Subject: ROV with an arm, first units this season

Hello,

We are a young company that inspects harbour walls, moorings and dams. Our customers now want things picked up as well as filmed. We need a tethered inspection ROV with a five-function arm: four joints and a claw. The first units must reach pilot users this season, and after that we expect about 20 a year. Buyers are small diving firms, so this is a middle-priced professional tool.

It works down to 300 m in the sea, sometimes in fresh water, and is stored on open decks at down to -20 °C. Our surface unit and tether exist already. They give 300 V DC at 16 A at most, one RS-485 pair and two video pairs. The cable is 19.5 mm across and may be pulled with 300 kg. A single line from a davit rated at 125 kg lifts the vehicle. With the arm folded it must pass a 700 mm wide opening and stand under an 800 mm high shelf.

We need 30 kgf of forward thrust, and the pilot must be able to sidestep and change depth without turning. With the claw empty it should hover within 5° of level, wherever the arm is.

The pilot needs one fixed view ahead. A second view, in colour, should look 60° to either side, and from 20° above level to straight down. Both need light.

The arm should lift 10 kg at full stretch, take objects up to 90 mm across and reach 450 mm ahead of the vehicle's front. A knock against a wall must not break it. If the data link fails, the propellers must stop and the arm must keep its hold.

Our technicians will service it on deck with hand tools.

Regards

The designer's answer:

**What depth, tether and claw ask for**

At 300 m the sea presses with 30 bar, or 3.0 MPa. The tether may pull with 300 kg, about 2.9 kN. A 10 kg object at full stretch hangs 509 mm from the shoulder and loads it with 50 N·m. All power comes through 16 A at 300 V.

**Four thrusters on 16 amps**

Two thrusters push ahead, one sideways and one up and down. Each has 2.7 N·m at 2,800 rpm, which is 792 W at the shaft and, with losses, about 3.2 A. An ideal nozzle with a 137 mm exit would turn that into some 340 N. I count on half, 17 kgf each.

Four angled thrusters and an upright one would also do the job. At full power those five take all 16 A and leave nothing for pump and lamps. A cap could share out the current, but the fifth motor, with its driver and housing, would still have to be paid for. With four, the sum is 12.8 A for thrust, 1.7 A for the pump and about 1.4 A for lamps and electronics: 15.9 A.

The motors are full of oil, which a compensator holds 0.5 bar above the sea. Their seals and housings then never carry the 30 bar. An open nozzle would let a hand or a line in to the blades, so each has a guard with 10 mm between its rings. It costs a tenth of the thrust.

**A frame that floats, with metal where lines pull**

The frame is 25 mm polypropylene plate with a 20 mm deck, and polypropylene is lighter than water. An aluminium frame would need about 2.2 litres of foam for each litre of metal.

Two cross members are 6061 bar. A vertical 2.9 kN on the stern plank bends it to about 53 MPa at its bolt holes, more than polypropylene yields at, but far below the 240 of 6061-T6. The lifting beam carries the eye between both side frames. A 2 g snatch of 111 kg gives 64 MPa beside its hole.

The foam is rigid, 250 kg/m³, and most of it sits high. The skid's block begins 12 mm behind the slew base, whose rear anode stands 30 mm proud, so a pocket 28 mm deep takes the anode's end. Sixteen steel plates on studs trim the vehicle. Nine come off for fresh water: 109 litres of displacement lose about 2.7 kg of lift, and nine plates weigh 2.6 kg in water.

**One dry pod that opens at both ends**

Converters and control board need air. Their pod is a central ring with two tubes and two lids. Sockets in the lids would drag the leads along at each opening, so all of them stand in the ring. The tube's thinnest wall, 4.95 mm, carries 3.0 × 87.5 / 4.95 = 53 MPa, and would yield near 135 bar, before it buckles. A lid 14 mm thick, taken as freely supported, sees about 140 MPa.

**A view that turns without the vehicle**

A fixed camera looks ahead and 25° down. The colour camera and two of the four 75 W lamps ride on a pan and tilt head of 316 stainless. It pans 70° each way, and tilts from 30° up to straight down.

A worm drives the tilt. Its lead angle is 4.8°, so it holds the head without a brake. At 4 N·m it pushes with 4 / 0.0132 = 303 N, which a thrust washer and a flanged bush take instead of the gearmotor. Potentiometers read the true angles, even after a drive has slipped in a knock.

**An arm that folds across the bow**

The first joint turns about a fore-and-aft axis. Level, the arm folds across the bow above the runners; turned down 90°, it lifts from the bottom. With an upright first axis and the arm in a vertical plane, the 210 mm upper link could fold up in front of the camera.

Electric joints would need little power, but each needs its own motor, seals, a brake and gears that survive a knock. I choose oil at 80 bar. Pilot check valves lock each joint, and overload valves let it yield at 90 bar.

One cylinder size serves slew, shoulder and elbow: 25 mm bore, 12 mm rod, 60 mm stroke. It pushes with about 3.7 kN after friction, and pushing is what lifts. The levers are shortest at the ends of travel:

- slew: 30 mm, 111 N·m
- shoulder: 22 mm, 81 N·m
- elbow: 25 mm, 92 N·m

The shoulder decides. The object takes 50 N·m, and an 11 kg arm hanging 250 mm out takes 27. A 20 mm bore would give only 55 N·m before friction.

The wrist is a vane motor: 8 MPa on 96 mm² at a radius of 22 mm gives 16.9 N·m, of which the seals may take over a third. The claw's piston closes with 1.26 kN. Half of that on a 26 mm arm leaves 190 N at each tip, 86 mm out, before friction.

**Twenty a year, so no moulds**

Frame, foam and the clamps of thrusters and pod are routed from sheet and slab. That asks for flat pieces, rounded inner corners and long threads in the plastic's edges. Nozzles, propellers and guards are sintered nylon, since their curves then need no tool. Arm and thruster housings are milled or turned 6061, hard anodised. Camera housings, shafts and rods are 316. Brackets and thin plates are laser cut. Zinc anodes protect metal groups that plastic insulates.

Motors, drivers, valves, pump, compensators, connectors, bearings and most seals are bought.

**Leads and hoses**

Each unit has its own plugged lead. The tether's video pairs serve one camera each, its RS-485 pair all commands. Beyond the tether's own plug, 300 V runs only in a larger plug size that fits no other socket. The leads of the colour camera and the lower moving lamp hang in loops behind the head. Nine hoses pass the slew base in a bundle and loop round the outside of the arm.

**Putting together and opening**

Sealed units are built and pressure-tested on the bench. Planks go between the side frames, then pod, sway thruster, lamps and lifting beam. The deck follows with the other thrusters and the camera head, then bumpers and float. The skid, with pump, valves and arm, hangs on four link plates.

On deck, each pod lid draws out in place and lifts away through the frame's window. One shoulder screw frees the whole arm once its hoses are off.

**Check against the brief**

- 300 m: met on paper for the pod, with 140 of 240 MPa; every sealed unit is to be pressure-tested. The foam is rated for just 30 bar, so it needs a stronger grade or proof that it keeps its lift.
- 16 A: met on paper, by a cap. Steady running at full power takes 15.9 A at 300 V, with almost nothing in hand, and a drop of 2 V already uses up the rest. So the control board caps the thrusters' commands together to keep the sum below 16 A, at the cost of sideways and vertical thrust. At 270 V the two thrusters ahead, pump, lamps and electronics take 9.5 × 300 / 270 = 10.6 A, which leaves 5.4 of the 7.1 A that the other two would draw. Torque peaks and the tether's voltage drop are to be tested, and the cap is set by them.
- Tether pull of 300 kg: met at the stern plank; grip, anchor and the plank's end screws are to be proof-loaded.
- Davit, 125 kg: met at an estimated 111 kg once the float's hollow has drained, though I had budgeted 98. To be weighed.
- Opening and shelf: met, against 700 and 800 mm. It is 600 mm wide over the bumpers, about 630 with the arm straight across the bow, and 701 high at the eye.
- Thrust of 30 kgf: not shown. 34 × 0.9 = 30.6 is expected, but the losses in nozzle and guard are guesses. A pull test must settle it; if it falls short, propeller or nozzle must change. Sidestep and depth each have a thruster; whether the heading holds is to be tested.
- Level within 5°: estimated at 2° bow down with the arm out and 1° up when folded; to be tested in a pool. Roll with the arm straight across the bow has still to be worked out.
- Views and light: the angles are met (60° and 20° are asked) and each view has two lamps, but straight down is missed while the head faces ahead. The bow plank and the skid's floor then lie under the lens, until the head pans about 45° to starboard. At 60° to port, a strut of the side frame blocks the view just above level. Plank, floor edge and strut must move out of the camera's sight; how far, and whether the frame stays stiff enough, has to be worked out.
- Reach and opening: met, 517 mm ahead of the bumper against 450, and 102 mm between the tips against 90.
- 10 kg: not shown at the shoulder, which has only 4 N·m in hand (81 against 77) on an estimated arm weight. The arm is to be weighed and tested, and needs a longer lever if it fails; missed as a level load. Swimming at full stretch, the vehicle would nose down by about 30°, so heavy objects need a line from the surface; the buyer has yet to be asked about that. A smooth one also needs friction of at least 0.27 at the tips, so these need rubber pads.
- Knocks: missed at a joint's stop, where no valve yields. Each joint needs a pin that holds at 90 bar but shears before the arm bends, so that a knock at the stop costs only a pin; its place has to be worked out, and its breaking load and its life are to be tested. Short of the stops the overload valves let the arm yield, which is to be tested too.
- Lost link and -20 °C: provided for by timeouts, check valves and 0.1 mm of extra play in the large journals; to be tested. 0.2 s after the last command the thruster drivers stop, and the valve board shuts its valves and stops the pump. Plain polypropylene is brittle at -20 °C, so the frame needs an impact copolymer.
- Deck service: met with hand tools, and a hand pump for the oil.
- Price and first units this season: not shown; parts must be costed and delivery times asked.

One weak spot remains. The guards cover only the outlets. From the intake side fingers still reach the blades of all four propellers, through some 40 mm between motor and nozzle. A slim finger also passes the 10 mm between a guard's rings, and the blades turn some 20 mm behind them. So the 300 V must be off whenever hands are near. The intakes need guards too, and the outlets closer rings; what they cost in thrust has to be tested. The model that follows has neither the shear pins, the clearer view, the tips' pads nor these guards yet, and all four hold up its release, as does the choice of foam and polypropylene.

design.py (build123d, millimetres) builds the pieces and their assembly, and ends with product, the parts list, where each made piece names the folder of its shop programs. Its other words: bodies: what moves as one, the first standing still; joins: how the copies of a body hold; joints: a tree, each at 0 in the pose drawn; stops: copies that meet at the end of a range; loops: pins that close a linkage; couples: gears, screws, belts and cables; cables: drawn only; order: each copy with the way it comes from, and how far; show: about six seconds of the product at work; yearly: how many are made in a year; spec: the ratings, loads, sizes and flows of such a product; drives: what moves each axis; tools: tool points with their payload; balances: it walks, flies, swims or balances. Part 1 of 5:

FILE: design.py
"""Tethered inspection ROV for 300 m, with a skid that carries a five-function hydraulic arm.

The bow points to -y and port is +x. Heights are counted from the skid's runners; AFLOAT lifts the whole.
Turned pieces are lists of (diameter, z), plates lists of (x, y); a third number rounds the corner, or chamfers it if negative.
"""
import math
from collections import defaultdict

from build123d import *


AFLOAT = 121.1                  # the claw hangs this far below the runners
SLEW, SHOULDER, ELBOW, WRIST, CLAW, TILT = 28, 28, 39, 5, 4.7, 68
LEAD = 0.5                      # lead-in chamfer
PLAY = 0.05                     # running and slip fits, off the shaft
COLD_PLAY = 0.1                 # more off a large journal, since its shut-in polymer bush closes by that much at -20 C
DOWEL_SLIP = 4.03               # reamed for the free end of a pair of dowels of 4, so that both go in
EDGE_BREAK = 0.3                # on the rims of the arm's large milled pieces; the small ones are tumbled
TIGHT = 0.01                    # a ball bearing's seat is this much under its size
COARSE = {2: 0.4, 3: 0.5, 4: 0.7, 5: 0.8, 6: 1, 8: 1.25, 12: 1.75}
CLEAR = {2: 2.4, 3: 3.4, 4: 4.5, 5: 5.5, 6: 6.6, 8: 9}
HEAD_ROOM = {6: (13, 8.6), 8: (17, 10.6)}        # counterbores for cap screws that bear on plastic, through a washer
SINK = 2.24                     # ISO 10642 head, in diameters
OIL_WAY, OIL_BAR, SEA_BAR = 4.5, 80, 30
SEAL_GROOVE = {1.5: (2, 1.15), 2: (2.65, 1.55), 3: (4, 2.35)}        # O-ring cord: groove width and depth
PORT, PORT_PITCH = 12, 1        # M12 x 1 of the bulkhead sockets
SOCKET_SEAT, PLUG_LENGTH, CAP_PLUG = 8, 38, (55, 22)
POWER_BODY = 21                 # sockets for 300 V are a size larger, so that no other lead fits them
HOSE_PORT, BANJO_PORT = 8, 6    # M8 x 1 hose nipples, M6 banjos
NIPPLE_L, NUT_SEAT, BANJO_HIGH, BANJO_L, LONG_BANJO_L = 28, 5, 5.5, 22, 62
BUTTON_ANODE = (18, 6)          # a zinc button on an M6 stud, for each group that plastic bushes or saddles insulate
SHEET, LOCK_SCREW = 3.04, 4     # laser-cut plates; the set screws that keep dowels from walking


def groove(d, z, cord, way=1, inside=False):
    """The four corners of an O-ring groove in the diameter d, in the order of rising (1) or falling (-1) z."""
    width, depth = SEAL_GROOVE[cord]
    floor, a, b = round(2 * d) / 2 + (2 * depth if inside else -2 * depth), z - way * width / 2, z + way * width / 2
    return [(d, a), (floor, a), (floor, b), (d, b)]


def both(points):
    """A half outline on +x and its mirror image."""
    return [*points, *[(-p[0], *p[1:]) for p in reversed(points)]]


def grid(xs, ys):
    return [(x, y) for x in xs for y in ys]


def moved(points, by):
    return [(x + by[0], y + by[1]) for x, y in points]


def pm(v, about=0):
    return about - v, about + v


def polar(r, angle):
    return r * math.cos(math.radians(angle)), r * math.sin(math.radians(angle))


# Frame
PLATE, EDGE_R = 25, 5
INNER = 257                     # inner face of the side plates
OUTER = INNER + PLATE
SKID_H, DECK_Z, DECK_T = 175, 515, 20
DECK_TOP = DECK_Z + DECK_T
SIDE_OUTLINE = [(-413, DECK_Z, 6), (-420, 465, 60), (-280, 250, 80), (-280, SKID_H, 6), (341, SKID_H, 6), (385, DECK_Z, 6)]
SIDE_WINDOWS = [[(-382, 485, 32), (-214, 222, 25), (-76, 222, 28), (-241, 485, 25)],
                [(-197, 485, 32), (-26, 222, 28), (290, 222, 28), (318, 485, 32)]]
PLANK_W, PLANK_Z, PLANK_SCREW, PLANK_R = 70, 190, 21, 12
PLANK_TOP, PLANK_HOLE_X = PLANK_Z + PLATE, 200
BOW_PLANK, MIDDLE_PLANK, STERN_PLANK = -245, -55, 283
PLANK_MID = PLANK_Z + PLATE / 2
STERN_BAR = (69.85, 25.4)       # the stern plank is aluminium: the tether's 300 kg bend it to 50 MPa
MIDDLE_OUTLINE = [(-INNER, -35), (-88, -35, 8), (-72, 20, 30), (42, 20, 20), (42, -35, 8), (INNER, -35),        # it bows aft round the heave thruster's jet
                  *both([(INNER, 35), (122, 35, 7), (118, 60, 10)])]
THREAD_IN_PP = 26
DECK_SCREWS = (-385, -215, -40, 140, 345)
BOW, STERN = -420, 444
NOTCH_W, NOTCH_END = 70, -200
DECK_OUTLINE = both([(NOTCH_W / 2, -322, 12), (NOTCH_W / 2, -372, 6), (62, -372, 25), (112, BOW, 12), (OUTER, BOW, 12), (OUTER, STERN, 40)])
WELL_Y, WELL_D = -105, 166                       # the heave thruster's well
EYE_Y, ROD_D, ROD_HOLE = 8, 15.875, 17           # the lifting eye is sunk in the float; with the arm folded, the vehicle hangs from it within 4 degrees of level
EYE_POCKET, EYE_SUNK = both([(35, EYE_Y - 55, 12), (35, EYE_Y + 52, 12)]), 48        # open to the well: the eye sweeps a radius of 27 as it is screwed on
BEAM, BEAM_SCREW = (44.45, 28.575), 11
FLOAT_BOLTS = grid(pm(190), (-230, 70))
# Trim: it floats in sea water with 0.5 kg to spare, its buoyancy 125 above its weight, 2 degrees bow down with the arm out and 1 bow up with it folded.
# For fresh water the six ballast plates at the bow come off, and three at the stern. Float and band are hollow aft; the hollow floods through the deck and breathes through two vents
HOLLOW, HOLLOW_H = both([(240, 150, 25), (240, 380, 25)]), 75
VENTS, VENT_D = grid(pm(150), (280,)), 12
DRAIN = [(237, 95, 20), (237, 228, 20), *both([(102, 228, 20), (102, 400, 20)]), (-237, 228, 20), (-237, 170, 20), (-92, 170, 20), (-92, 95, 20)]
DECK_WINDOW, DECK_FOAM_T, FOAM_GAP = (165, 112, 25), 45, 1.5       # forward, the deck is cut to a frame, and foam under the band fills its four windows
DECK_WINDOWS = [Pos(side * x, y) * Rot(0, 0, turn) for x, y, turn in ((155, -311, 0), (181, -122, 90)) for side in (-1, 1)]
NAV_CABLE = (20, -232)
BUMPER_W, BUMPER_H, BUMPER_R, BUMPER_Z, BUMPER_END = 18, 36, 8, 523, 120
BUMPER_SCREWS, BUMPER_END_SCREWS = (-300, -110, 70, 260), (160, 240)
BUMPER_OUTLINE = [(BUMPER_END, BOW, 8.5), (BUMPER_END, BOW - BUMPER_W, 8.5), (OUTER + BUMPER_W, BOW - BUMPER_W, 30), (OUTER + BUMPER_W, STERN + BUMPER_W, 58),
                  (BUMPER_END, STERN + BUMPER_W, 8.5), (BUMPER_END, STERN, 8.5), (OUTER, STERN, 40), (OUTER, BOW, 12)]
BAND_T, FLOAT_H = 35, 118
FLOAT_Z = DECK_TOP + BAND_T
FLOAT_PLAN = [(56, -366, 50), (108, -412, 40), (278, -412, 22), (278, 436, 40)]
FLOAT_SETBACK = (48, 112, 125)                   # sides, bow and stern draw in by this much at the top
FLOAT_ROWS = [(44, 0), (56, 0.035), (73, 0.22), (95, 0.55), (111, 0.84), (FLOAT_H, 1.06)]
ARCH_Z = 13                                      # centre of the camera's arch over the float's underside
FLOAT_WELL, FLOAT_HOLE = (32, 33), 16.5
ROD_L, ROD_STUD = DECK_T + BAND_T + FLOAT_H - EYE_SUNK, 50
LIFTING_ROD = [(0, -ROD_STUD), (12, -ROD_STUD, -1.2), (12, -3), (9.4, -3), (9.4, 0), (ROD_D, 0, -LEAD), (ROD_D, ROD_L, -LEAD), (9.4, ROD_L), (9.4, ROD_L + 3), (12, ROD_L + 3),
               (12, ROD_L + 20, -1.2), (0, ROD_L + 20)]
BALLAST, BALLAST_SCREW = (90, 38.1, 12.7), 25    # plates of 0.33 kg, 0.29 in water; each station takes up to five on its two studs
STUD_L, STUD_IN = 90, 15
STERN_BALLAST, BOW_BALLAST, BOW_BALLAST_AT = {190: 4, 95: 3, -95: 2, -190: 1}, {INNER: 4, -INNER: 2}, (-150, 199)      # plates at each x, for sea water: behind the stern plank, and inside the side frames
LINK_W, LINK_PITCH = 24, 55

# Skid
SKID_OUTLINE = [(-280, SKID_H, 6), (-337, 0, 10), (341, 0, 14), (341, SKID_H, 6)]
SKID_WINDOWS = [[(-238, 133, 18), (-264, 45, 18), (15, 45, 22), (15, 133, 22)], [(60, 133, 22), (60, 45, 22), (290, 45, 22), (290, 133, 22)]]
FLOOR_Z, FLOOR_SCREWS = 10, (-303, -216, -20, 150, 310)
FLOOR_TOP = FLOOR_Z + PLATE
FLOOR_BOW, ARM_RELIEF, RELIEF_DEPTH, RELIEF_RAMP = -322, (-220, -166), 4, 12       # the elbow cylinder's tail swings into this relief when the arm is folded down
FLOOR_OUTLINE = [(-INNER, FLOOR_BOW, 2), (ARM_RELIEF[0] - RELIEF_RAMP, FLOOR_BOW, 10), *[(x, FLOOR_BOW + RELIEF_DEPTH, 10) for x in ARM_RELIEF], (ARM_RELIEF[1] + RELIEF_RAMP, FLOOR_BOW, 10),
                 (137, FLOOR_BOW, 12), (224, -428, 10), (INNER, -428, 10), (INNER, 335, 2), (-INNER, 335, 2)]
FLOOR_WINDOWS = [[(-222, -222, 20), (-160, -222, 20), (-160, -132, 15), (-85, -132, 15), (-50, -182, 30), (20, -182, 15), (20, -222, 20), (62, -222, 20), (62, -275, 20), (222, -275, 20),
                  (222, -62, 20), (75, -62, 15), (75, -28, 15), (-75, -28, 15), (-75, -62, 15), (-222, -62, 20)],        # open under the heave thruster
                 both([(222, 86, 20), (222, 186, 20)]), *[[(a, 232, 20), (b, 232, 20), (b, 298, 20), (a, 298, 20)] for a, b in ((-222, -95), (-45, 85), (135, 222))]]
RAILS, RAIL_Z = (-200, 230), SKID_H - PLATE
SKID_FOAM, SKID_FOAM_H = [(-195, -230, 15), (10, -230, 15), (10, -186, 15), (-52, -186, 30), (-88, -134, 15), (-195, -134, 15)], 100
SKID_FOAM_BOLTS = [(-122, -156), (-30, -206)]
FOAM_POCKET, FOAM_POCKET_H = [(-200, -235), (-154, -235), (-154, -202, 8), (-200, -202)], 50       # clears the anode behind the slew base, and leaves room to unscrew it
PUMP_AT, PUMP_D, PUMP_L, PUMP_FEET = (20, 266), 96, 300, grid(pm(90), pm(56))
COMPENSATOR_AT, COMPENSATOR_D, COMPENSATOR_L, COMPENSATOR_FEET = (150, 12), 84, 160, grid(pm(45), pm(50))
FOOT_T, PUMP_PORTS, COMPENSATOR_PORTS, STUB = 6, (14, 34, -30), (-27, -9, 9, 27), 20     # the pump: return, pressure, compensator
VALVES_AT, MANIFOLD = (-110, 22), (170, 90, 36)
VALVE_X, VALVE, VALVE_SCREWS = (-52, -26, 0, 26, 52), (24, 52, 46), [(-8, -22), (8, 22)]        # the face is the valve maker's own
GALLERIES, GALLERY_Z, SERVICE_X, SERVICE_Y, SERVICE_Z = (-3, 16), 17, 6.5, -14, (10, 22)
MANIFOLD_BOLTS, HOOD_SCREWS = grid(pm(70), pm(30)), grid((-78, 0, 78), pm(39))
SPILL_X, RELIEF_L = -62, 30                      # the drilling from the relief valve to the tank gallery, and the cartridge that reaches past it
# Under each valve lies an overload valve. It opens either locked line to the tank at 90 bar and lets the other one fill, so a knock makes the joint yield
OVERLOAD_T = 15
HOOD, HOOD_WALL, HOOD_FLANGE, HOOD_ROOF = (148, 68, 82), 4, 8, 11
RUBBER_T, GASKET_T = 1.5, 1.2                    # a gasket as cut, and as squeezed
BOX_AT, BOX, BOX_ROOM, BOX_LID = (216, -371), (58, 130, 50), (44, 108), 12            # the valve driver's box, oil-filled
BOX_SOLE = 4                                     # its outline lies this much lower than its room, so that the threads of its feet are blind
BOX_SCREWS, BOX_BOLTS, BOX_EARTH = grid(pm(25.5), (-45, 0, 45)), pm(14), (12, -19)
BOX_FEED, BOX_BLEED, BOX_DRAIN, BOX_EDGE_R = (0, 15), (0, 50.5), (-44, 20), 2         # oil comes in by a banjo, air leaves at the top and water at the bottom
VALVE_BOARD, VALVE_BOARD_HOLES, BOARD_T, BOARD_PILLAR = (42, 104), grid(pm(16.5), pm(47)), 1.6, 25
BOX_PORTS, VALVE_BOARD_PLUGS = {"pod": 34, "valves": -4, "pump": -42}, {"pod": 38, "valves": 0, "pump": -38}       # each socket in the lid, and the keyed plug that faces it on the board

# Thrusters. They are full of oil, which a compensator holds 0.5 bar above the sea at any depth
SURGE_X, SURGE_Y, MOTOR_OIL_AT = 150, 200, (-160, 98)
SWAY_X, SWAY_Y, SWAY_DROP = 5, -45, 180          # its jet passes through the side frames' large windows, 10 clear of the strut
STATOR, ROTOR, STATOR_Z = (39, 60, 80), (38, 72), 50                                  # 2.7 N m is a shear of 16.5 kPa in the gap
STATOR_END = STATOR_Z + STATOR[2]
FRONT_BEARING, MOTOR_NOSE, NOSE_SEALS, NOSE_END = (STATOR_END + z for z in (4, 18, 35, 42))
MOTOR_D, NOSE_D, NOZZLE_PCD = 70, 36, 52
BLEED_Z, BLEED_AT, BLEED_SEAT = MOTOR_NOSE + 5.5, 270, (10, 1)     # a second bleed lies right behind the seals: the top of the heave motor, which is bled before the float goes on
SADDLE_T, SADDLE_DROP, SADDLES, SADDLE_SCREW, SADDLE_FOOT, SADDLE_NUT = 25, 100, (42, 94), 42.5, 20, 16       # two saddles share the thrust's moment, each on two barrel nuts
SADDLE_BORE, MOTOR_WAISTS = 68, [pm(SADDLE_T / 2 + 0.3, z + SADDLE_T / 2) for z in SADDLES]                   # each grips a waist, whose shoulders take the thrust
CARRIER_D, END_FLOAT, CAP_FLOOR, CAP_SCREW_Z, CAP_SCREWS = 61.5, 0.2, 14, 9.5, (0, 120, 240)
FRONT_SEAT = FRONT_BEARING + 8 + END_FLOAT
THRUSTER_HOUSING = [(64, 4, -LEAD), (MOTOR_D, 4, -LEAD), *[p for a, b in MOTOR_WAISTS for p in ((MOTOR_D, a), (SADDLE_BORE, a), (SADDLE_BORE, b), (MOTOR_D, b))],
                    (MOTOR_D, MOTOR_NOSE, -LEAD), (NOSE_D, MOTOR_NOSE), (NOSE_D, NOSE_END, -1), (24, NOSE_END, -LEAD), (24, NOSE_SEALS - 7), (16, NOSE_SEALS - 7), (16, FRONT_SEAT + 3),
                    (22, FRONT_SEAT + 3), (22, FRONT_SEAT), (28 - TIGHT, FRONT_SEAT), (28 - TIGHT, FRONT_BEARING, -LEAD), (54, FRONT_BEARING), (54, STATOR_END), (STATOR[1], STATOR_END),
                    (STATOR[1], 46, -0.3), (CARRIER_D, 46), (CARRIER_D, 37.5), (62, 36.5), (62, 17), (64, 14.5)]
THRUSTER_CAP = [(PORT, 0), (MOTOR_D, 0, 2), (MOTOR_D, 4), (64 - PLAY, 4), (64 - PLAY, CAP_FLOOR, -LEAD), (62 - PLAY, CAP_FLOOR), *groove(62 - PLAY, 25, 2), (62 - PLAY, 35.9, -1), (54, 35.9),
                (54, CAP_FLOOR), (PORT, CAP_FLOOR)]
CAP_FEED, CAP_BLEED, CAP_ANODE, CAP_EARTH, DRIVER = (0, 22), (0, -22), (-23, 0), (9, -21), (53, 34, 16)
BEARING_CARRIER = [(22, 36), (CARRIER_D + 0.06, 36, -LEAD), (CARRIER_D + 0.06, 46, -0.3), (26 - TIGHT, 46, -LEAD), (26 - TIGHT, 38), (22, 38)]     # pressed in, and backed by the cap
WINDING_HOLES, EARTH_STUD = grid(pm(21), (0,)), (0, -19)        # the carrier's seat is left bare, so that its stud earths the housing; the cap has a stud of its own
HUB, HUB_Z = (34, 32), NOSE_END + 14
DRIVE_PIN_Z, SHAFT_STEP, SHAFT_END = (HUB_Z + z for z in (2, 29, 44))
PROPELLER_SHAFT = [(0, 38), (10, 38, -LEAD), (10, 46), (15, 46, -LEAD), (15, FRONT_BEARING, -LEAD), (12, FRONT_BEARING), (12, SHAFT_STEP, -LEAD), (6.2, SHAFT_STEP), (6.2, SHAFT_STEP + 2),
                   (8, SHAFT_STEP + 2), (8, SHAFT_END, -0.8), (0, SHAFT_END)]
PROPELLER_D, PROPELLER_PITCH, BLADES = 128, 120, 4
BLADE_ROWS = [(12, 24, 6), (30, 36, 4.6), (46, 44, 3.4), (65, 48, 2.4)]               # radius, chord, thickness
NOZZLE_L, NOZZLE_EXIT = 85, (137, 144)                                                # nozzle and guard count from the motor's nose
NOZZLE = [(146, 18, 2.5), (162, 20, 3), (NOZZLE_EXIT[1], NOZZLE_L, 1), (NOZZLE_EXIT[0], NOZZLE_L, 1), (131, 66, 40), (131, 36, 20)]
NOZZLE_HUB = [(NOSE_D + 0.4, 0), (MOTOR_D, 0), (MOTOR_D, 6, 8), (42, 22), (NOSE_D + 0.4, 22)]
NOZZLE_STRUT, STRUT_T, STRUTS = [(24, 2), (34, 2), (77, 21), (74, 32), (24, 16)], 4, 3
GUARD_H, GUARD_RINGS, GUARD_SPOKES, GUARD_BAR = 8, [8.5 + 12 * k for k in range(5)], 6, 2         # gaps of 10 keep hands and lines out of the nozzles' outlets
GUARD_SCREW_R, GUARD_EAR, GUARD_LUG = 76.2, 3, [(70, -4.5), (80.7, -4.5, 4), (80.7, 4.5, 4), (70, 4.5)]
SADDLE_WALL, SADDLE_W, SADDLE_EAR, CAP_EAR = 5, 100, 18, 21                           # thin straps on a slim leg: they cover a quarter of the way into the nozzle
SADDLE_LEG, SADDLE_SOLE = (18, 66), (64, 30)                                          # width of the leg and how far from the axis it widens; width and height of the foot
SPIDER_ARM, SPIDER_WALL, SPIDER_SCREW, SPIDER_BOLT = 8, 6, 48, (99, 13)               # the heave thruster hangs in two slim halves, which leave 15,000 mm2 of its well open
SPIDER_OUTLINE = both([(110, 1, 1), (110, 24, 4), (88, 24, 4), (84, SPIDER_ARM, 6)])

# Electronics pod
POD_Y, POD_Z, POD_D, POD_BORE, POD_SEAT = 125, 295, 177.8, 165.1, 166
RING_D, RING_HALF, RING_BORE, RING_FLAT, SPIGOT = 184, 45, 130, 90, 26
TUBE_L = 170                                     # leaves 30 to each side frame: air let in at the vacuum plug pushes a lid out, and it lifts away through the window
POD_SEALS, POD_SCREW_Z, POD_SCREWS, POD_EARTH = (15, 21), 6, (45, 135, 225, 315), (0, 71)
POD_MOUTH, POD_LAND = 167.4, 9.5                 # each mouth is wider than the O-rings, so they pass its screw holes untouched


def pod_spigot(z, way):
    """A spigot with its two O-rings, from the shoulder at z to its tip."""
    d, land = POD_SEAT - 2 * PLAY, POD_MOUTH - 2 * PLAY
    return [(land, z), (land, z + way * POD_LAND, -0.3), (d, z + way * POD_LAND), *[p for s in POD_SEALS for p in groove(d, z + way * s, 3, way)], (d, z + way * SPIGOT, -1)]


RING_BELLY, RING_RAMP = 150, (36, 58)            # it is bored out between its spigots, and a leak collects there
POD_RING = [(RING_BORE, -RING_HALF - SPIGOT, -LEAD), *pod_spigot(-RING_HALF, -1)[::-1], (RING_D, -RING_HALF, -1), (RING_D, RING_HALF, -1), *pod_spigot(RING_HALF, 1),
            (RING_BORE, RING_HALF + SPIGOT, -LEAD), (RING_BORE, RING_RAMP[1]), (RING_BELLY, RING_RAMP[0]), (RING_BELLY, -RING_RAMP[0]), (RING_BORE, -RING_RAMP[1])]
CRADLE_X, CRADLE_SCREW, WAIST_D = 130, 101, 175     # the cradles grip each tube in a waist, so it can't slide
WAIST = pm(PLATE / 2 + 0.3, CRADLE_X + PLATE / 2 - RING_HALF)
TUBE_END = [(POD_BORE, SPIGOT + 2), (POD_SEAT, SPIGOT + 2), (POD_SEAT, POD_LAND + 2.5), (POD_MOUTH, POD_LAND + 0.3), (POD_MOUTH, 0, -1)]
POD_TUBE = [(POD_D, 0), (POD_D, WAIST[0]), (WAIST_D, WAIST[0]), (WAIST_D, WAIST[1]), (POD_D, WAIST[1]), (POD_D, TUBE_L), *[(p[0], TUBE_L - p[1], *p[2:]) for p in TUBE_END[::-1]], *TUBE_END]
LID_RIM = (140, 12)                              # the lid's screws lie on the sea's side of the O-rings, so their holes end blind in this rim
POD_LID = [(0, -12), (POD_D, -12, 8), (POD_D, 0), *pod_spigot(0, 1), (150, SPIGOT, -LEAD), (150, LID_RIM[1]), (*LID_RIM, -1), (LID_RIM[0], 2), (0, 2)]
PORT_ANGLES, PORT_ROWS, SPOT_D = (30, 55, 80, 105, 130, 155, 180, 210), pm(22), (25, 30)      # from aft over the top, with 16 or more between the sleeves
TETHER_PORT, TETHER_D, TETHER_BORE, TETHER_Y, TETHER_SCREW, POST_T = 20, 19.5, 19, 288, 22, 30    # the post only steadies the tether; its 300 kg go through a grip and a shackle into the anchor
ANCHOR_T, ANCHOR_BOLTS, SHACKLE_Y, SHACKLE_D, SHACKLE_JAW = 7.94, grid(pm(43), (304,)), 332, 10, 20
ANCHOR_OUTLINE = both([(56, 254, 5), (56, 316, 5), (30, 316, 5), (10, SHACKLE_Y + 13, 10)])
TRAY_T, TRAY_W, TRAY_L, TRAY_DROP, TRAY_FLANGE, TRAY_SCREW = 2.28, 124, 137, 22, 28, (57, 43)
SINK_T = 8                                       # leads the converters' 40 W into the ring with a drop of 20 K
CONTROL_BOARD, BOARD_Z, CONTROL_BOARD_HOLES, STANDOFF_H = (112, 110), 76, grid(pm(50), pm(49)), 8
BOARD_PLUGS, BOARD_FEEDS = [7.5 * (5.5 - k) for k in range(12)], grid((-16, 17, 36), (48,))     # where the leads from the sockets and the converters land
BOARD_DEPTH, BOARD_TETHER, BOARD_LEAK = grid((-44, 0, 44), (-16,))
PLUG_PITCH = 2.5                                 # JST XH; the depth sensor's two wires go to the first two of its plug's three ways
BRICK, BRICKS, BRICK_HOLES = (57.9, 61, 12.7), grid(pm(31), pm(31, 75)), grid(pm(24.15), pm(25.4))     # the half-brick standard
CRADLE_OUTLINE = [(-210, -80, 2), (-138, -80, 7), (-120, -110, 20), (100, -110, 20), (118, -80, 7), (188, -80, 2), (188, -55, 5), (140, -55, 15), (113, -22, 15), (113, -1, 1),
                  (-113, -1, 1), (-113, -22, 15), (-140, -55, 15), (-210, -55, 5)]
CRADLE_CAP_OUTLINE = both([(113, 1, 1), (113, 46, 4), (89, 46, 5), (54, 104, 80)])
CRADLE_BOLTS = (MIDDLE_PLANK - POD_Y, STERN_PLANK - POD_Y)

# Pan and tilt
PAN_Y, TILT_Z, PAN_D, PAN_BOLT = -288, 320, 75, 18
PAN_TOP, PAN_CAP, PAN_PORT_Z, MODULE = DECK_Z - TILT_Z, 170, 181.5, 0.8
PAN_TEETH, PINION_TEETH, WHEEL_TEETH, WORM_D, BACKLASH = 38, 17, 33, 9.6, 0.04
PINION_Y, WORM_Y = -MODULE * (PAN_TEETH + PINION_TEETH) / 2, (MODULE * WHEEL_TEETH + WORM_D) / 2
GEAR_Z, GEAR_FACE, WORM_LEAD, HEAD_FOOT = 121, 8, math.pi * MODULE, 133
GEAR_TOP, GEAR_HUB, GEAR_SCREW_Z, PINION_SCREW_Z = GEAR_Z + GEAR_FACE, GEAR_Z - 8, GEAR_Z - 4, 108
PAN_SPACER = 14                                  # between the two bearings: 1 g sideways loads each with 540 N of the 2.4 kN that it bears
PAN_SHOULDER, PAN_SEAL, HEAD_TOP, BODY_TOP = HEAD_FOOT + PAN_SPACER + 2 * 7, PAN_CAP - 7, PAN_CAP - 1, PAN_CAP - 5
PAN_RANGE, STOP_R, STOP_GROOVE = 70, 27, (5, 3)  # a pin in the base runs in an arc in the head
POT, POT_PIN, POT_PINS, TILT_POT_X = (16, 24, 5.5), (3, 22), pm(4), -14.5       # a potentiometer on the spindle and one on the tilt shaft read the true angles, also after a slip
WORM_ANGLE = math.degrees(math.atan(MODULE / WORM_D))
SPINDLE_END, SPINDLE_BORE, SPINDLE_THREAD = 100.4, 8.5, (GEAR_HUB - 7, GEAR_HUB - 1)
PAN_BASE = [(SPINDLE_BORE, SPINDLE_END), (12, SPINDLE_END, -LEAD), (12, SPINDLE_THREAD[0]), (14, SPINDLE_THREAD[0], -0.7), (14, SPINDLE_THREAD[1]), (12.5, SPINDLE_THREAD[1]), (12.5, GEAR_HUB + 1),
            (14, GEAR_HUB + 1), (14, HEAD_FOOT + 0.1), (20, HEAD_FOOT + 0.1, -LEAD), (20, PAN_SHOULDER), (22, PAN_SHOULDER, -LEAD), (22, PAN_CAP), (PAN_D, PAN_CAP, -LEAD),
            (PAN_D, PAN_TOP, -LEAD), (0, PAN_TOP), (0, PAN_PORT_Z + 1), (SPINDLE_BORE, PAN_PORT_Z + 1)]
PAN_MOUTH, PAN_LAND, PAN_RING_Z = 68.2, BODY_TOP - 10, BODY_TOP - 14       # the O-ring passes the screw holes untouched
PAN_HEAD = [(32 - TIGHT, HEAD_FOOT, -0.3), (67 - PLAY, HEAD_FOOT, -1), *groove(67 - PLAY, PAN_RING_Z, 2), (67 - PLAY, PAN_LAND), (PAN_MOUTH - PLAY, PAN_LAND, -0.3), (PAN_MOUTH - PLAY, BODY_TOP),
            (PAN_D, BODY_TOP), (PAN_D, HEAD_TOP, -LEAD), (35, HEAD_TOP, -LEAD), (35, PAN_SEAL), (22.5, PAN_SEAL), (22.5, PAN_SHOULDER + 0.5), (28, PAN_SHOULDER + 0.5), (28, PAN_SHOULDER),
            (32 - TIGHT, PAN_SHOULDER)]          # a lip backs the seal right up to the spindle
PAN_BELLY = [(67, HEAD_FOOT), (70, HEAD_FOOT - 5), (70, 29), (67, 29)]       # under the head the body is bored out to a wall of 2.5
PAN_BODY = [(50, -30, -1), (PAN_D, -30), (PAN_D, BODY_TOP), (PAN_MOUTH, BODY_TOP, -LEAD), (PAN_MOUTH, PAN_LAND - 0.2), (67, PAN_LAND - 2), *PAN_BELLY, (67, 25), (50, 25)]
PAN_PLUG = [(0, -37), (PAN_D, -37, 2), (PAN_D, -30), (50 - PLAY, -30), *groove(50 - PLAY, -24, 2), (50 - PLAY, -18, -1), (0, -18)]
PAN_HEAD_SCREW_Z, PAN_HEAD_SCREWS, PAN_PLUG_PCD = BODY_TOP - 7, (90, 210, 330), 63
PAN_GEAR = [(14, GEAR_HUB, -LEAD), (22, GEAR_HUB, -LEAD), (22, GEAR_Z), (MODULE * (PAN_TEETH + 2), GEAR_Z), (MODULE * (PAN_TEETH + 2), GEAR_TOP), (14, GEAR_TOP, -LEAD)]
PAN_PINION = [(4, 102, -LEAD), (11, 102, -LEAD), (11, GEAR_Z), (MODULE * (PINION_TEETH + 2), GEAR_Z), (MODULE * (PINION_TEETH + 2), GEAR_TOP), (5, GEAR_TOP), (5, HEAD_FOOT + 7, -LEAD), (0, HEAD_FOOT + 7),
              (0, 117.2), (3.8, 117.2), (3.8, 116.5), (4, 116.5)]      # its journal runs in the head, so the motor's shaft carries little but torque
BEARING_SPACER = [(14.1, GEAR_TOP), (23, GEAR_TOP), (23, HEAD_FOOT, -0.3), (14.1, HEAD_FOOT)]
INNER_SPACER, OUTER_SPACER = ([(bore, 0), (d, 0), (d, PAN_SPACER), (bore, PAN_SPACER)] for bore, d in ((20.1, 23.5), (28.5, 31.9)))
WHEEL_BORE = 12.02                               # passes a bearing's journal
WORM_WHEEL = [(WHEEL_BORE, -4, -LEAD), (MODULE * (WHEEL_TEETH + 2), -4), (MODULE * (WHEEL_TEETH + 2), 4), (22, 4), (22, 13, -LEAD), (WHEEL_BORE, 13, -LEAD)]
WORM_SPAN, WORM_TIP, WORM_ROOT = 7.5, WORM_D + 2 * MODULE, WORM_D - 2.5 * MODULE
WORM_CHAMFER = 1.5                               # the thread runs out blunt, beyond the wheel's teeth
WORM_SEAT = -17                                  # the flange of the bush in the plug takes the worm's thrust downward, and the thrust washer upward
WORM = [(0, -25), (5, -25, -LEAD), (5, WORM_SEAT + PLAY), (7.4, WORM_SEAT + PLAY), (7.4, -WORM_SPAN), (WORM_TIP, -WORM_SPAN, -WORM_CHAMFER), (WORM_TIP, WORM_SPAN, -WORM_CHAMFER),
        (7.4, WORM_SPAN), (7.4, 11.5), (WORM_TIP, 11.5), (WORM_TIP, 26, -LEAD), (4, 26), (4, 12.5), (3.8, 12.5), (3.8, 11.8), (0, 11.8)]
GEARMOTOR, GEARMOTOR_SCREW, GEARMOTOR_FLAT = (22, 62), 8.5, 1.5
PILLAR_AT, PILLARS, CHASSIS_D, CHASSIS_BUSH = grid(pm(20), pm(20)), (30, 65), 66.4, (0, -2)
RETAINER_Z = HEAD_FOOT - SHEET                   # at 300 m the sea lifts the body against the spindle with 1.1 kN, and this plate holds it
UPPER_PLATE_Z = RETAINER_Z - PILLARS[0] - SHEET
LOWER_PLATE_Z = UPPER_PLATE_Z - PILLARS[1] - SHEET
THRUST_WASHER = [(4.2, 0), (12.6, 0), (12.6, 2.7), (4.2, 2.7)]     # between the worm and its plate; faced at assembly to leave 0.1 to 0.2
TILT_SEATS, TILT_LIP, TILT_HALF = (24.5, 29.8), 18, 53       # where the tilt bearings and the seals' washers stand; the bore of the lip behind each bearing
SEAL_WASHER = (12.3, 23.9, 1.52)                 # it rests on a shoulder, clear of the bearing, and carries the 1 kN of sea on the seal
TILT_JOURNALS = [(-TILT_SEATS[1], -TILT_SEATS[0]), TILT_SEATS]      # ground tight for the bearings
TILT_SHAFT = [(0, -TILT_HALF), (12, -TILT_HALF, -1), *[p for a, b in TILT_JOURNALS for p in ((12, a), (12 + TIGHT, a), (12 + TIGHT, b), (12, b))], (12, TILT_HALF, -1), (0, TILT_HALF)]
CLAMP_W, CLAMP_WALL, SLIT, HUB_X, CAMERA_X, LAMPS_X, LAMP_SPREAD = 16, 5, 5, 38, 92, 100, 35
STRAP_SCREWS = (HUB_X + 6, -HUB_X - 8)           # where the two straps' set screws sit in the shaft

# Lamps and cameras: outside, bezel thread, bore, length, thickness of the window (13 and 16 MPa at 300 m)
LAMP, NAV, ZOOM = (57, 54, 44, 117, 12), (57, 54, 44, 56, 12), (76, 72, 62, 143, 15)
CAN_FLOOR, CAN_WALL, BEZEL_GRIP, BEZEL_LIP = 12, 2, 13, 3
RIM_T, RIM_GAP = 3, 1.6                          # the rim of a bulb or board camera lies under the window's seat, and a silicone O-ring of 2 holds it down
LAMP_FOOT, ANODE_PAD = 47, 6
PORT_LAMP, STARBOARD_LAMP = (-376, 440, 0, 93), (-272, 274, 22, 86)      # y, z, degrees down, clamp from the back
NAV_BACK, NAV_DOWN, NAV_SCREW, NAV_HOLE, BRACKET_T, BRACKET_W, BRACKET_TOP = (-318, 572), 25, 19, 26, 2.28, 54, 20


def belly(d, thread, bore, length, window):
    """Behind its thread a housing is bored out to a thin wall, which 300 m load with 57 MPa at most"""
    return [(bore, length - 17), (d - 2 * CAN_WALL, length - 27), (d - 2 * CAN_WALL, CAN_FLOOR + 4), (bore, CAN_FLOOR + 4)]


def can(d, thread, bore, length, window):
    """A housing that is closed at the back but for its socket; the lip at the front carries the O-ring and the window."""
    step, lip, ledge = length - SEAL_GROOVE[1.5][1], thread - 5.5, length - RIM_GAP - RIM_T
    return [(PORT, 0), (d, 0, -1), (d, length - BEZEL_GRIP - 2, -LEAD), (thread - 1.5, length - BEZEL_GRIP - 2), (thread - 1.5, length - BEZEL_GRIP), (thread, length - BEZEL_GRIP),
            (thread, step, -0.6), (lip, step), (lip, length), (bore + 2, length), (bore + 2, ledge), (bore, ledge), *belly(d, thread, bore, length, window),
            (bore, CAN_FLOOR), (PORT, CAN_FLOOR)]


def bezel(d, thread, bore, length, window):
    """From the window's seat at z = 0."""
    return [(thread, -BEZEL_GRIP, -LEAD), (d + 2, -BEZEL_GRIP, -LEAD), (d + 2, window + BEZEL_LIP, -1.5), (bore + 1, window + BEZEL_LIP, -1.5), (bore + 1, window), (thread - 1, window),
            (thread - 1, -1), (thread, -1)]


# Arm. Link coordinates: x along the link, y to the side that it bends to, z along the pins
SLEW_X, SLEW_Z, BASE_FRONT, SHOULDER_Y = -200, 90, -320, -420
ARM_T, ARM_GAP, FOREARM_T = 10, 58, 8
ARM_W = ARM_GAP + 2 * ARM_T
BASE_X, BASE_Y, BASE_WALL = (-29, 240), (FLOOR_TOP - SLEW_Z, 60), 22
BASE_SCREWS, BASE_BOLTS = [(-10, -44), (110, -44), (229, -44), (229, 35)], (25, 80, 145, 200)
BASE_POCKET, BASE_POCKET_DEPTH = [(55, -22, 12), (162, -22, 12), (162, 30, 12), (55, 30, 12)], 5       # a window in the back plate, and a pocket inside the front wall
SLEW_D, SLEW_ANCHOR, CRANK, CRANK_AT, CRANK_PIN_Z, KNUCKLE_PIN = 25, (188, 30), 42.4, 135, 18, 83
CRANK_HUB, CRANK_LOCK, LUG_LOCK_Z, ARM_ANODE, UPPER_ANODE = 22, 17.2, 18, (30, -22), (178, -30)
SLEW_L = 111
SLEW_JOURNAL, SLEW_STEPS = SLEW_D - COLD_PLAY, (ARM_T + 1.5, ARM_W - ARM_T - 1.5, ARM_W + 1)      # it runs on two journals; crank and knuckle sit on its full diameter
SLEW_SHAFT = [(0, 0), (SLEW_JOURNAL, 0, -1), (SLEW_JOURNAL, SLEW_STEPS[0]), (SLEW_D, SLEW_STEPS[0]), (SLEW_D, SLEW_STEPS[1]), (SLEW_JOURNAL, SLEW_STEPS[1]),
              (SLEW_JOURNAL, SLEW_STEPS[2]), (SLEW_D, SLEW_STEPS[2]), (SLEW_D, SLEW_L, -1), (0, SLEW_L)]
UPPER_L, SHOULDER_LUG, SHOULDER_ANCHOR, ELBOW_ANCHOR, ELBOW_LUG = 210, (30, 46), (169, -7), (42, 85), polar(40, 30)
UPPER_ROUNDS = [(0, 0, 27), (180, -18, 28), (213, -1, 25), (*ELBOW_ANCHOR, 18)]
UPPER_RECESS, RECESS_DEPTH, UPPER_CHAMFER = [(48, -21, 7), (168, -17, 7), (40, 72, 7)], 2, 2
KNUCKLE_OUTLINE = [(-21, 99, 2), (-21, 30, 30), (-15, -15, 13), (15, -15, 13), (15, 27, 10), (44, 33, 12), (44, 58, 12), (21, 68, 10), (21, 99, 2)]
FORK, FORK_SLOT, FORK_FLOOR, CRANK_FLOOR = 16.4, (-2, 70), 15, 16
FOREARM_TOP, FOREARM_END, FOREARM_SCREWS = 36, 74, [(63, -2), (63, 14)]
FOREARM_OUTLINE = [(-19, -19, 18), (45, -19, 20), (FOREARM_END, -10, 1), (FOREARM_END, FOREARM_TOP, 1), (14, FOREARM_TOP, 25), (-19, 10, 15)]
PIN_D, PIN_END, LUG_PIN = 16, 12, 12             # 3.9 kN bend an anchor pin to 120 MPa
ARM_PIN = [(6, -38.5), (PIN_END - 0.02, -38.5, -LEAD), (PIN_END - 0.02, -ARM_GAP / 2), (PIN_D, -ARM_GAP / 2, -LEAD), (PIN_D, ARM_GAP / 2, -LEAD), (PIN_END - 0.02, ARM_GAP / 2),
           (PIN_END - 0.02, 38.5, -LEAD), (6, 38.5), (6, 28.5), (5, 28.5), (5, 25), (0, 25), (0, -25), (5, -25), (5, -28.5), (6, -28.5)]
PIN_CAP = [(CLEAR[6], 0), (24, 0), (24, 3, -1), (CLEAR[6], 3)]
SPACER_L = 11.8
PIN_SPACER, EYE_SPACER = ([(d + 0.2, 0), (d + 6, 0, -LEAD), (d + 6, SPACER_L, -LEAD), (d + 0.2, SPACER_L)] for d in (PIN_D, LUG_PIN))

# Cylinders, 25 bore, 12 rod, 60 stroke; the ends of the stroke are the joints' stops
CLOSED, STROKE, BARREL_D, BARREL_FLAT, BARREL_STEP, BARREL_PORTS, EYE_D = 158, 60, 40, 17, 12, (26, 104.5), LUG_PIN + 2
BARREL = [(0, -14), (BARREL_D, -14, -3), (BARREL_D, 126, -LEAD), (28, 126, -LEAD), (28, 118), (27, 118), (27, 116), (25, 113.5),
          (25, 108.5), (26, 108), (26, 101), (25, 100.5), (25, 22), (0, 22)]      # relieved where the piston's seal passes the port on its way in
ROD_SEALS, WIPER_Z = (114.5, 121), 127           # the gland is of the barrel's own alloy; the rod runs in a bush, two O-rings and a wiper
GLAND = [(14, 100, -0.3), (19, 100, -LEAD), (19, 107), (25 - PLAY, 107, -LEAD), *groove(25 - PLAY, 110.5, 2), (25 - PLAY, 118.5), (28, 118.5, -0.7), (28, 124), (26.5, 124), (26.5, 126),
         (34, 126), (34, 130, -LEAD), (18, 130, -0.3), (18, WIPER_Z), (12.2, WIPER_Z), *[p for z in ROD_SEALS[::-1] for p in groove(12.2, z, 2, -1, True)], (12.2, 110), (14, 110)]
PISTON = [(10, 22), (17, 22, -LEAD), (17, 28), (25 - PLAY, 28, -LEAD), *groove(25 - PLAY, 34, 2), (25 - PLAY, 40, -LEAD), (10, 40, -LEAD)]
PISTON_ROD = [(0, 26), (10, 26, -0.7), (10, 38), (8.4, 38), (8.4, 40), (12, 40, -LEAD), (12, 138.5, -LEAD), (8.4, 138.5), (8.4, 140.5), (10, 140.5), (10, 150.5, -0.7), (0, 150.5)]     # M10 x 1
ROD_EYE = [(-19.5, -9, 2), (-12, -9, 10), (-5, -12, 10), (12, -12, 11), (12, 12, 11), (-5, 12, 10), (-12, 9, 10), (-19.5, 9, 2)]
ROD_EYE_W = 16

# Wrist and claw: z along the forearm from the back of the block, y to the fittings' side
WRIST_AT, BLOCK, CHAMBER, WRIST_D = (88, 38), (100, 68, 57), (56, 8), 32
COVER_T, COVER_X, TONGUE, COVER_SCREWS, COVER_GROOVE = WRIST_AT[0] - FOREARM_END, (-48, 34), (31.5, 21), grid(pm(26), pm(26)), (29.5, 32)
COVER_SEAT, COVER_DOWELS = (11, 6.5), grid((-41,), (12, -26))      # oil and elbow load the worst screw with 6.4 kN; an M6 of A4-80 is tightened to 8.4
COVER_NOTCH, COVER_NOTCH_DEPTH = [(19.5, -19, 7), (44, -19), (44, 19), (19.5, 19, 7)], 5       # clears the elbow cylinder's banjo when the elbow is fully bent
NECK_SCREWS, TOP_T, TOP_SCREWS, NIPPLE_X = grid(pm(25), pm(14)), 16, grid(pm(44), (9, 45)), (-33, -16.5, 0, 16.5, 33)
OIL_Z = (18, 13, 47, 13, 32)                     # the oil way of each nipple, clear of its stud: claw open, roll, claw shut, roll, drain
ROLL_SLANT = 30                                  # the roll's two ways slant back into the vane's chamber
VANE_HALF, VANE_PINS, ABUTMENT_PINS = 13.4, pm(6), grid(pm(6), (22,))     # vane and abutment take 90 degrees each and leave 180
VANE_GROOVE, VANE_SQUEEZE, VANE_PLAY = (2.6, 1.6), 0.4, 0.15              # width and depth of the groove round each; how far its seal stands out; its room to the walls
# The shaft has one diameter through both walls of the chamber, so oil gives it no thrust. A square hub seal fills each corner between shaft and wall,
# and the vane seals press on it: no way is left from one side to the other. Two guide rings keep the steel off the bores
ROTOR_D, GUIDE_RINGS, GUIDE_RING = WRIST_D - 0.2, (-7.8, 24.8), (29, 4)
HUB_SEAL, HUB_SEAT = (31, 35, 2), (35.3, 2.35)   # on the shaft the seal is 35.7 across; its seat squeezes it by 10 %, and is filled to 85 %
WRIST_SEALS, WRIST_LEAD, SEAT_LEAD = (-10.5, 13.3, 22.7, 42.3, 51.7), 0.6, 0.35      # lead-ins of 30 degrees: at the chamber and the shaft's bores, and at the hub seals' seats
HEAD_Z, NECK_PILOT, WASHER_SEAT, WRIST_JOURNAL = 107, (40, 2), 60, 28 - COLD_PLAY
PILOT_RELIEF = 0.3                               # under the neck's pilot, so that only its flange bears on the block
VANE_SPOT, VANE_PIN_Y = (5, 2.7), -5             # the spot faces on which the vane's pin holes start, and where the pins end in the shaft
WRIST_WASHER = [(28.2, 0), (32.3, 0), (32.3, 1.5), (28.2, 1.5)]           # it takes a pull on the claw, and the flange of the neck's bush a push
WRIST_STEP, NECK_END = WASHER_SEAT - WRIST_WASHER[2][1] - PLAY, HEAD_Z - 1 - PLAY
WRIST_GROOVES = [*[groove(ROTOR_D, z, 2) for z in WRIST_SEALS],
                 *[[(ROTOR_D, a), (GUIDE_RING[0], a), (GUIDE_RING[0], b), (ROTOR_D, b)] for a, b in [pm(1.5, z) for z in OIL_Z[:3:2]] + [(z, z + GUIDE_RING[1]) for z in GUIDE_RINGS]]]
WRIST_SHAFT = [(0, -13.5), (ROTOR_D, -13.5, -LEAD), *[p for g in sorted(WRIST_GROOVES) for p in g], (ROTOR_D, WRIST_STEP, -0.3), (WRIST_JOURNAL, WRIST_STEP), (WRIST_JOURNAL, HEAD_Z, -LEAD),
               (24 - 0.02, HEAD_Z), (24 - 0.02, 125, -LEAD), (18, 125), (18, 114), (17, 114), (17, 108), (16, 106),
               (16, 51), (17, 49), (17, 45), (16, 43), (16, 17), (15.5, 17), (15.5, 16), (0, 16)]      # relieved where the piston's seal passes the port on its way in
NECK = [(32.5, BLOCK[2] - NECK_PILOT[1]), (NECK_PILOT[0] - PLAY, BLOCK[2] - NECK_PILOT[1], -0.3), (NECK_PILOT[0] - PLAY, BLOCK[2]), (68, BLOCK[2]), (68, 63, -1), (50, 63), (50, 80), (42, 96),
        (42, NECK_END, -1), (32, NECK_END, -LEAD), (32, 85), (29, 85), (29, WASHER_SEAT), (32.5, WASHER_SEAT)]
CLAW_GLAND = [(7.53, 45.2, -0.3), (12, 45.2), (12, 49), (16 - PLAY, 49, -LEAD), *groove(16 - PLAY, 58, 1.5), (16 - PLAY, 115), (18, 115, -0.7), (18, 123.5), (16.5, 123.5), (16.5, 125.5), (28, 125.5),
              (28, 129, -LEAD), (8, 129, -LEAD), (8, 67), (7.53, 67), *groove(7.53, 52, 1.5, -1, True)]
CLAW_PISTON = [(5, 16.3), (10, 16.3, -LEAD), (10, 20), (16 - PLAY, 20, -LEAD), *groove(16 - PLAY, 24, 1.5), (16 - PLAY, 28, -LEAD), (5, 28, -LEAD)]
CLAW_ROD = [(0, 19), (5, 19, -0.6), (5, 26.4), (3.8, 26.4), (3.8, 28), (7.5, 28, -LEAD), (7.5, 130, -LEAD), (3.8, 130), (3.8, 131.6), (5, 131.6), (5, 137, -0.6), (0, 137)]
HEAD, HEAD_BOLT, HEAD_SET_Z = (52, 31.6, 18.5), (19, 119.5), 111.5
PIVOT, FINGER_SWING, FINGER_T, FINGER_LAYERS, CHEEK_T = (26, 151), 18, 5, (-13, 7.8), 5
CLAW_STROKE = 2 * PIVOT[0] * math.tan(math.radians(FINGER_SWING))
YOKE, YOKE_PIN, YOKE_PIN_D = (12, 10.2, 19), PIVOT[1] - CLAW_STROKE / 2 - 130, 6
CHEEK_OUTLINE = both([(26, HEAD_Z, 4), (26, 124, 20), (38, 146, 10), (36, 162, 9), (10, 162, 12), (4, 168, 3)])
CHEEK_SLOT, CHEEK_SLOT_Y, CHEEK_ANODE = (20, 7), 130, (0, 155)
FINGER_GRIP = [(-10, 11, 9), (-7, -36, 6), (7, -36, 6), (9, -12, 6), (26, -8, 8), (50, 4, 30), (72, 4, 20), (85, -1, 1), (86, 4, 1.5), (62, 15, 40)]
FINGER_OUTLINE, FINGER_TIES = [*FINGER_GRIP, (25, 13, 30)], [(25, 3), (40, 6)]
LOBED_OUTLINE, LOBED_TIES = [*FINGER_GRIP, (40, 15, 10), (28, 36, 7), (1, 33, 7)], [(8, 27), (22, 28)]
FINGER_POST = [(4, 0), (8, 0), (8, 15.8), (4, 15.8)]
NAME_PLATE, NAME_PLATE_Z = (60, 20, 0.61), 25
STONE = [(-20, 194, 14), (30, 198, 14), (38.5, 222, 20), (14, 245, 22), (-34.1, 241, 12), (-32, 216, 20)]
PIVOT_SLEEVE = [(6.2, 0), (9 - PLAY, 0, -0.3), (9 - PLAY, HEAD[1], -0.3), (6.2, HEAD[1])]


# ---------------------------------------------------------------- sketches and holes
X, Y, Z = Vector(1, 0, 0), Vector(0, 1, 0), Vector(0, 0, 1)
LOW = (Align.CENTER, Align.CENTER, Align.MIN)


def at(origin=(0, 0, 0), z=Z, x=None):
    """A place whose own z points along z."""
    return Location(Plane(origin, z_dir=z, x_dir=x))


def radial(r, angle, z):
    """A place on a cylinder, looking outward."""
    return at((*polar(r, angle), z), polar(1, angle), Z)

def corners(points):
    """For each point: where its corner begins, the middle of its round (or None), and where it ends."""
    for before, here, after in zip([points[-1], *points[:-1]], points, [*points[1:], points[0]]):
        p, size = Vector(here[:2]), here[2] if len(here) > 2 else 0
        a, b = (Vector(before[:2]) - p).normalized(), (Vector(after[:2]) - p).normalized()
        half = math.acos(max(-1, min(1, a.dot(b)))) / 2
        back = size / math.tan(half) if size > 0 else -size
        yield p + a * back, p + (a + b).normalized() * (size / math.sin(half) - size) if size > 0 else None, p + b * back


def outline(points):
    """The face inside the points, with their rounds and chamfers."""
    edges, turns = [], list(corners(points))
    for (start, middle, end), (following, _, _) in zip(turns, [*turns[1:], turns[0]]):
        if middle is not None:
            edges.append(Edge.make_three_point_arc(start, middle, end))
        edges += [Edge.make_line(a, b) for a, b in ((end if middle is not None else start, end), (end, following)) if (a - b).length > 1e-6]
    face = Face(Wire(edges))
    return face if face.normal_at().Z > 0 else -face


def half_section(profile):
    """What a turned piece is revolved from."""
    return Plane.XZ * outline([(p[0] / 2, *p[1:]) for p in profile])


def belt(rounds):
    """The face inside a belt laid anticlockwise round circles (x, y, radius)."""
    ways = [math.atan2(b[1] - a[1], b[0] - a[0]) - math.acos((a[2] - b[2]) / math.dist(a[:2], b[:2])) for a, b in zip(rounds, [*rounds[1:], rounds[0]])]
    on = lambda c, t: Vector(c[0] + c[2] * math.cos(t), c[1] + c[2] * math.sin(t))
    edges = []
    for k, c in enumerate(rounds):
        edges += [Edge.make_three_point_arc(on(c, ways[k - 1]), on(c, ways[k - 1] + (ways[k] - ways[k - 1]) % math.tau / 2), on(c, ways[k])),
                  Edge.make_line(on(c, ways[k]), on(rounds[(k + 1) % len(rounds)], ways[k]))]
    return Face(Wire(edges))


def gear_outline(teeth):
    """Involute teeth of 20 degrees, the first on +x."""
    pitch = MODULE * teeth / 2
    base, tip, root = pitch * math.cos(math.radians(20)), pitch + MODULE, pitch - 1.25 * MODULE
    involute = lambda r: math.tan(a := math.acos(min(base / r, 1))) - a
    half = lambda r: math.degrees((math.pi * MODULE / 2 - BACKLASH) / 2 / pitch + involute(pitch) - involute(r))
    radii = [(foot := max(base, root + 0.05)), (foot + tip) / 2, tip]
    edges = []
    for k in range(teeth):
        up, down = ([polar(r, 360 * k / teeth + side * half(r)) for r in radii] for side in (-1, 1))
        first, last, following = (polar(root, 360 * n / teeth + side * half(foot)) for n, side in ((k, -1), (k, 1), (k + 1, -1)))
        edges += [Edge.make_line(first, up[0]), Edge.make_three_point_arc(*up), Edge.make_line(up[2], down[2]), Edge.make_three_point_arc(*down[::-1]),
                  Edge.make_line(down[0], last), Edge.make_line(last, following)]
    return Face(Wire(edges))


class Bored(BasePartObject):
    """A hole of any steps (diameter, depth), down from each location."""

    def __init__(self, steps):
        tool = Solid.revolve(half_section([(0, 0), *[(p[0], -p[1], *p[2:]) for p in steps], *([(0, -steps[-1][1])] if steps[-1][0] else [])]), 360, Axis.Z)
        super().__init__(tool, mode=Mode.SUBTRACT)


def Drilled(d, depth, point=False):
    return Bored([(d, 0), (d, depth), *([(0, depth + 0.3 * d)] if point else [])])


def Reamed(d, depth, through=True):
    """With a lead-in at each open end; a blind hole is drilled 1 deeper than it is reamed."""
    pilot = round(d - 0.2, 1)
    return Bored([(d + 2 * LEAD, 0), (d, LEAD), *([(d, depth - LEAD), (d + 2 * LEAD, depth)] if through else [(d, depth), (pilot, depth), (pilot, depth + 1)])])


def Tapped(d, depth, pitch=None, pilot=None):
    """A blind thread, with the core hole three pitches deeper or down to pilot."""
    pitch = pitch or COARSE[d]
    core, pilot = round(d - pitch + 0.001, 1), pilot or depth + 3 * pitch
    return Bored([(d, 0), (d, depth), (core, depth), (core, pilot), (0, pilot + 0.3 * core)])


def Counterbored(screw, depth):
    wide, deep = HEAD_ROOM[screw]
    return Bored([(wide, 0), (wide, deep), (CLEAR[screw], deep), (CLEAR[screw], depth)])


def Countersunk(screw, depth):
    return Bored([(SINK * screw, 0), (CLEAR[screw], (SINK * screw - CLEAR[screw]) / 2), (CLEAR[screw], depth)])


def level(points, z, way=Z):
    """Places at the height z, looking up or down."""
    return [at((x, y, z), way, X) for x, y in points]


def face_edges(part, *ends):
    """The edges of the lowest (0) or highest (-1) flat face."""
    return [e for end in ends for e in part.faces().sort_by(Axis.Z)[end].edges()]


# ---------------------------------------------------------------- frame
def side_screws(planks, z):
    return [(y + d, z) for y in planks for d in pm(PLANK_SCREW)]


BEAM_Z = DECK_Z - BEAM[1] / 2
FRAME_SCREWS, BEAM_SCREWS = side_screws((BOW_PLANK, MIDDLE_PLANK, STERN_PLANK), PLANK_MID), grid(pm(BEAM_SCREW, EYE_Y), (BEAM_Z,))
SKID_SCREWS = side_screws(RAILS, RAIL_Z + PLATE / 2) + grid(FLOOR_SCREWS, (FLOOR_Z + PLATE / 2,))
LINKS, BALLAST_HOLES = (BOW_PLANK, STERN_PLANK), grid(pm(BALLAST_SCREW), (0,))


def stud_hole():
    return Tapped(8, STUD_IN + 2)


def side_plate(shape, windows, screws, holes, port, edge_screws=(), studs=()):
    """A routed side plate with rounded edges. Its x runs aft, its y up, and its z to port."""
    with BuildPart() as plate:
        with BuildSketch():
            add(outline(shape))
            for window in windows:
                add(outline(window), mode=Mode.SUBTRACT)
        extrude(amount=PLATE)
        fillet(face_edges(plate, 0, -1), EDGE_R)
        with Locations(*level(screws, PLATE)):
            Counterbored(8, PLATE)
        with Locations(*level(holes, PLATE)):
            Drilled(CLEAR[8], PLATE)
        for y in edge_screws:
            with Locations(at((y, DECK_Z, PLATE / 2), Y)):
                Tapped(8, 21)
        for place in level(studs, 0, -Z):
            with Locations(place):
                stud_hole()
        if not port:
            mirror(about=Plane.XY.offset(PLATE / 2), mode=Mode.REPLACE)
    return plate.part


def side_frame(port):
    lamp = PORT_LAMP if port else STARBOARD_LAMP
    studs = moved(BALLAST_HOLES, BOW_BALLAST_AT)
    return side_plate(SIDE_OUTLINE, SIDE_WINDOWS, [*FRAME_SCREWS, *BEAM_SCREWS, lamp[:2]], grid(LINKS, (PLANK_MID,)), port, DECK_SCREWS, studs)


def make_port_frame():
    return side_frame(True)


def make_starboard_frame():
    return side_frame(False)


def make_port_skid_side():
    return side_plate(SKID_OUTLINE, SKID_WINDOWS, SKID_SCREWS, grid(LINKS, (PLANK_MID - LINK_PITCH,)), True)


def make_starboard_skid_side():
    return side_plate(SKID_OUTLINE, SKID_WINDOWS, SKID_SCREWS, grid(LINKS, (PLANK_MID - LINK_PITCH,)), False)


PLANK_ENDS = [at((side * INNER, y, PLATE / 2), X * side) for side in (-1, 1) for y in (-PLANK_SCREW, 0, PLANK_SCREW)]
CRADLES = pm(CRADLE_X + PLATE / 2)


def make_plank():
    with BuildPart() as bar:
        Box(2 * INNER, PLANK_W, PLATE, align=LOW)
        fillet(bar.edges().filter_by(Axis.X), PLANK_R)
        with Locations(*PLANK_ENDS):
            Tapped(8, THREAD_IN_PP)
        with Locations(*level(grid(pm(PLANK_HOLE_X), (0,)), PLATE)):
            Drilled(CLEAR[8], PLATE)
    return bar.part


def make_middle_plank():
    with BuildPart() as bar:
        extrude(outline(MIDDLE_OUTLINE), amount=PLATE)
        fillet([e for e in face_edges(bar, -1) if abs(e.center().X) < INNER - 1], EDGE_R)
        with Locations(*PLANK_ENDS):
            Tapped(8, THREAD_IN_PP)
        for points, d in ((grid(CRADLES, (0,)), 8), (grid([SWAY_X + z + SADDLE_T / 2 for z in SADDLES], pm(SADDLE_FOOT, SWAY_Y - MIDDLE_PLANK)), CLEAR[6])):
            with Locations(*level(points, PLATE)):
                Drilled(d, PLATE)
    return bar.part


TETHER_BOLTS = grid(pm(TETHER_SCREW), (TETHER_Y + POST_T / 2,))
STERN_ANODE = at((-90, -STERN_BAR[0] / 2, PLATE / 2), -Y)


def anode_seat():
    return Tapped(6, 5.5, pilot=7)


def make_stern_plank():
    """Its top lies level with the other planks'; the tether's anchor is bolted through it, and the ballast's studs stand in its after edge."""
    with BuildPart() as bar:
        with Locations((0, 0, PLATE - STERN_BAR[1] / 2)):
            Box(2 * INNER, *STERN_BAR)
        with Locations(*PLANK_ENDS):
            Tapped(8, THREAD_IN_PP)
        with Locations(*[at((x, STERN_BAR[0] / 2, PLATE / 2), Y) for station in STERN_BALLAST for x in pm(BALLAST_SCREW, station)]):
            stud_hole()
        for points, d in ((grid(CRADLES, (0,)), 8), (moved(TETHER_BOLTS + ANCHOR_BOLTS, (0, -STERN_PLANK)), CLEAR[8])):
            with Locations(*level(points, PLATE)):
                Drilled(d, STERN_BAR[1])
        with Locations(STERN_ANODE):
            anode_seat()
    return bar.part


BEAM_ANODE = at((180, 0, -BEAM[1] / 2), -Z)


def make_lifting_beam():
    with BuildPart() as bar:
        Box(2 * INNER, *BEAM)
        with Locations(*[at((side * INNER, y, 0), X * side) for side in (-1, 1) for y in pm(BEAM_SCREW)]):
            Tapped(8, THREAD_IN_PP)
        with Locations((0, 0, BEAM[1] / 2)):
            Drilled(12.5, BEAM[1])
        with Locations(BEAM_ANODE):
            anode_seat()
    return bar.part
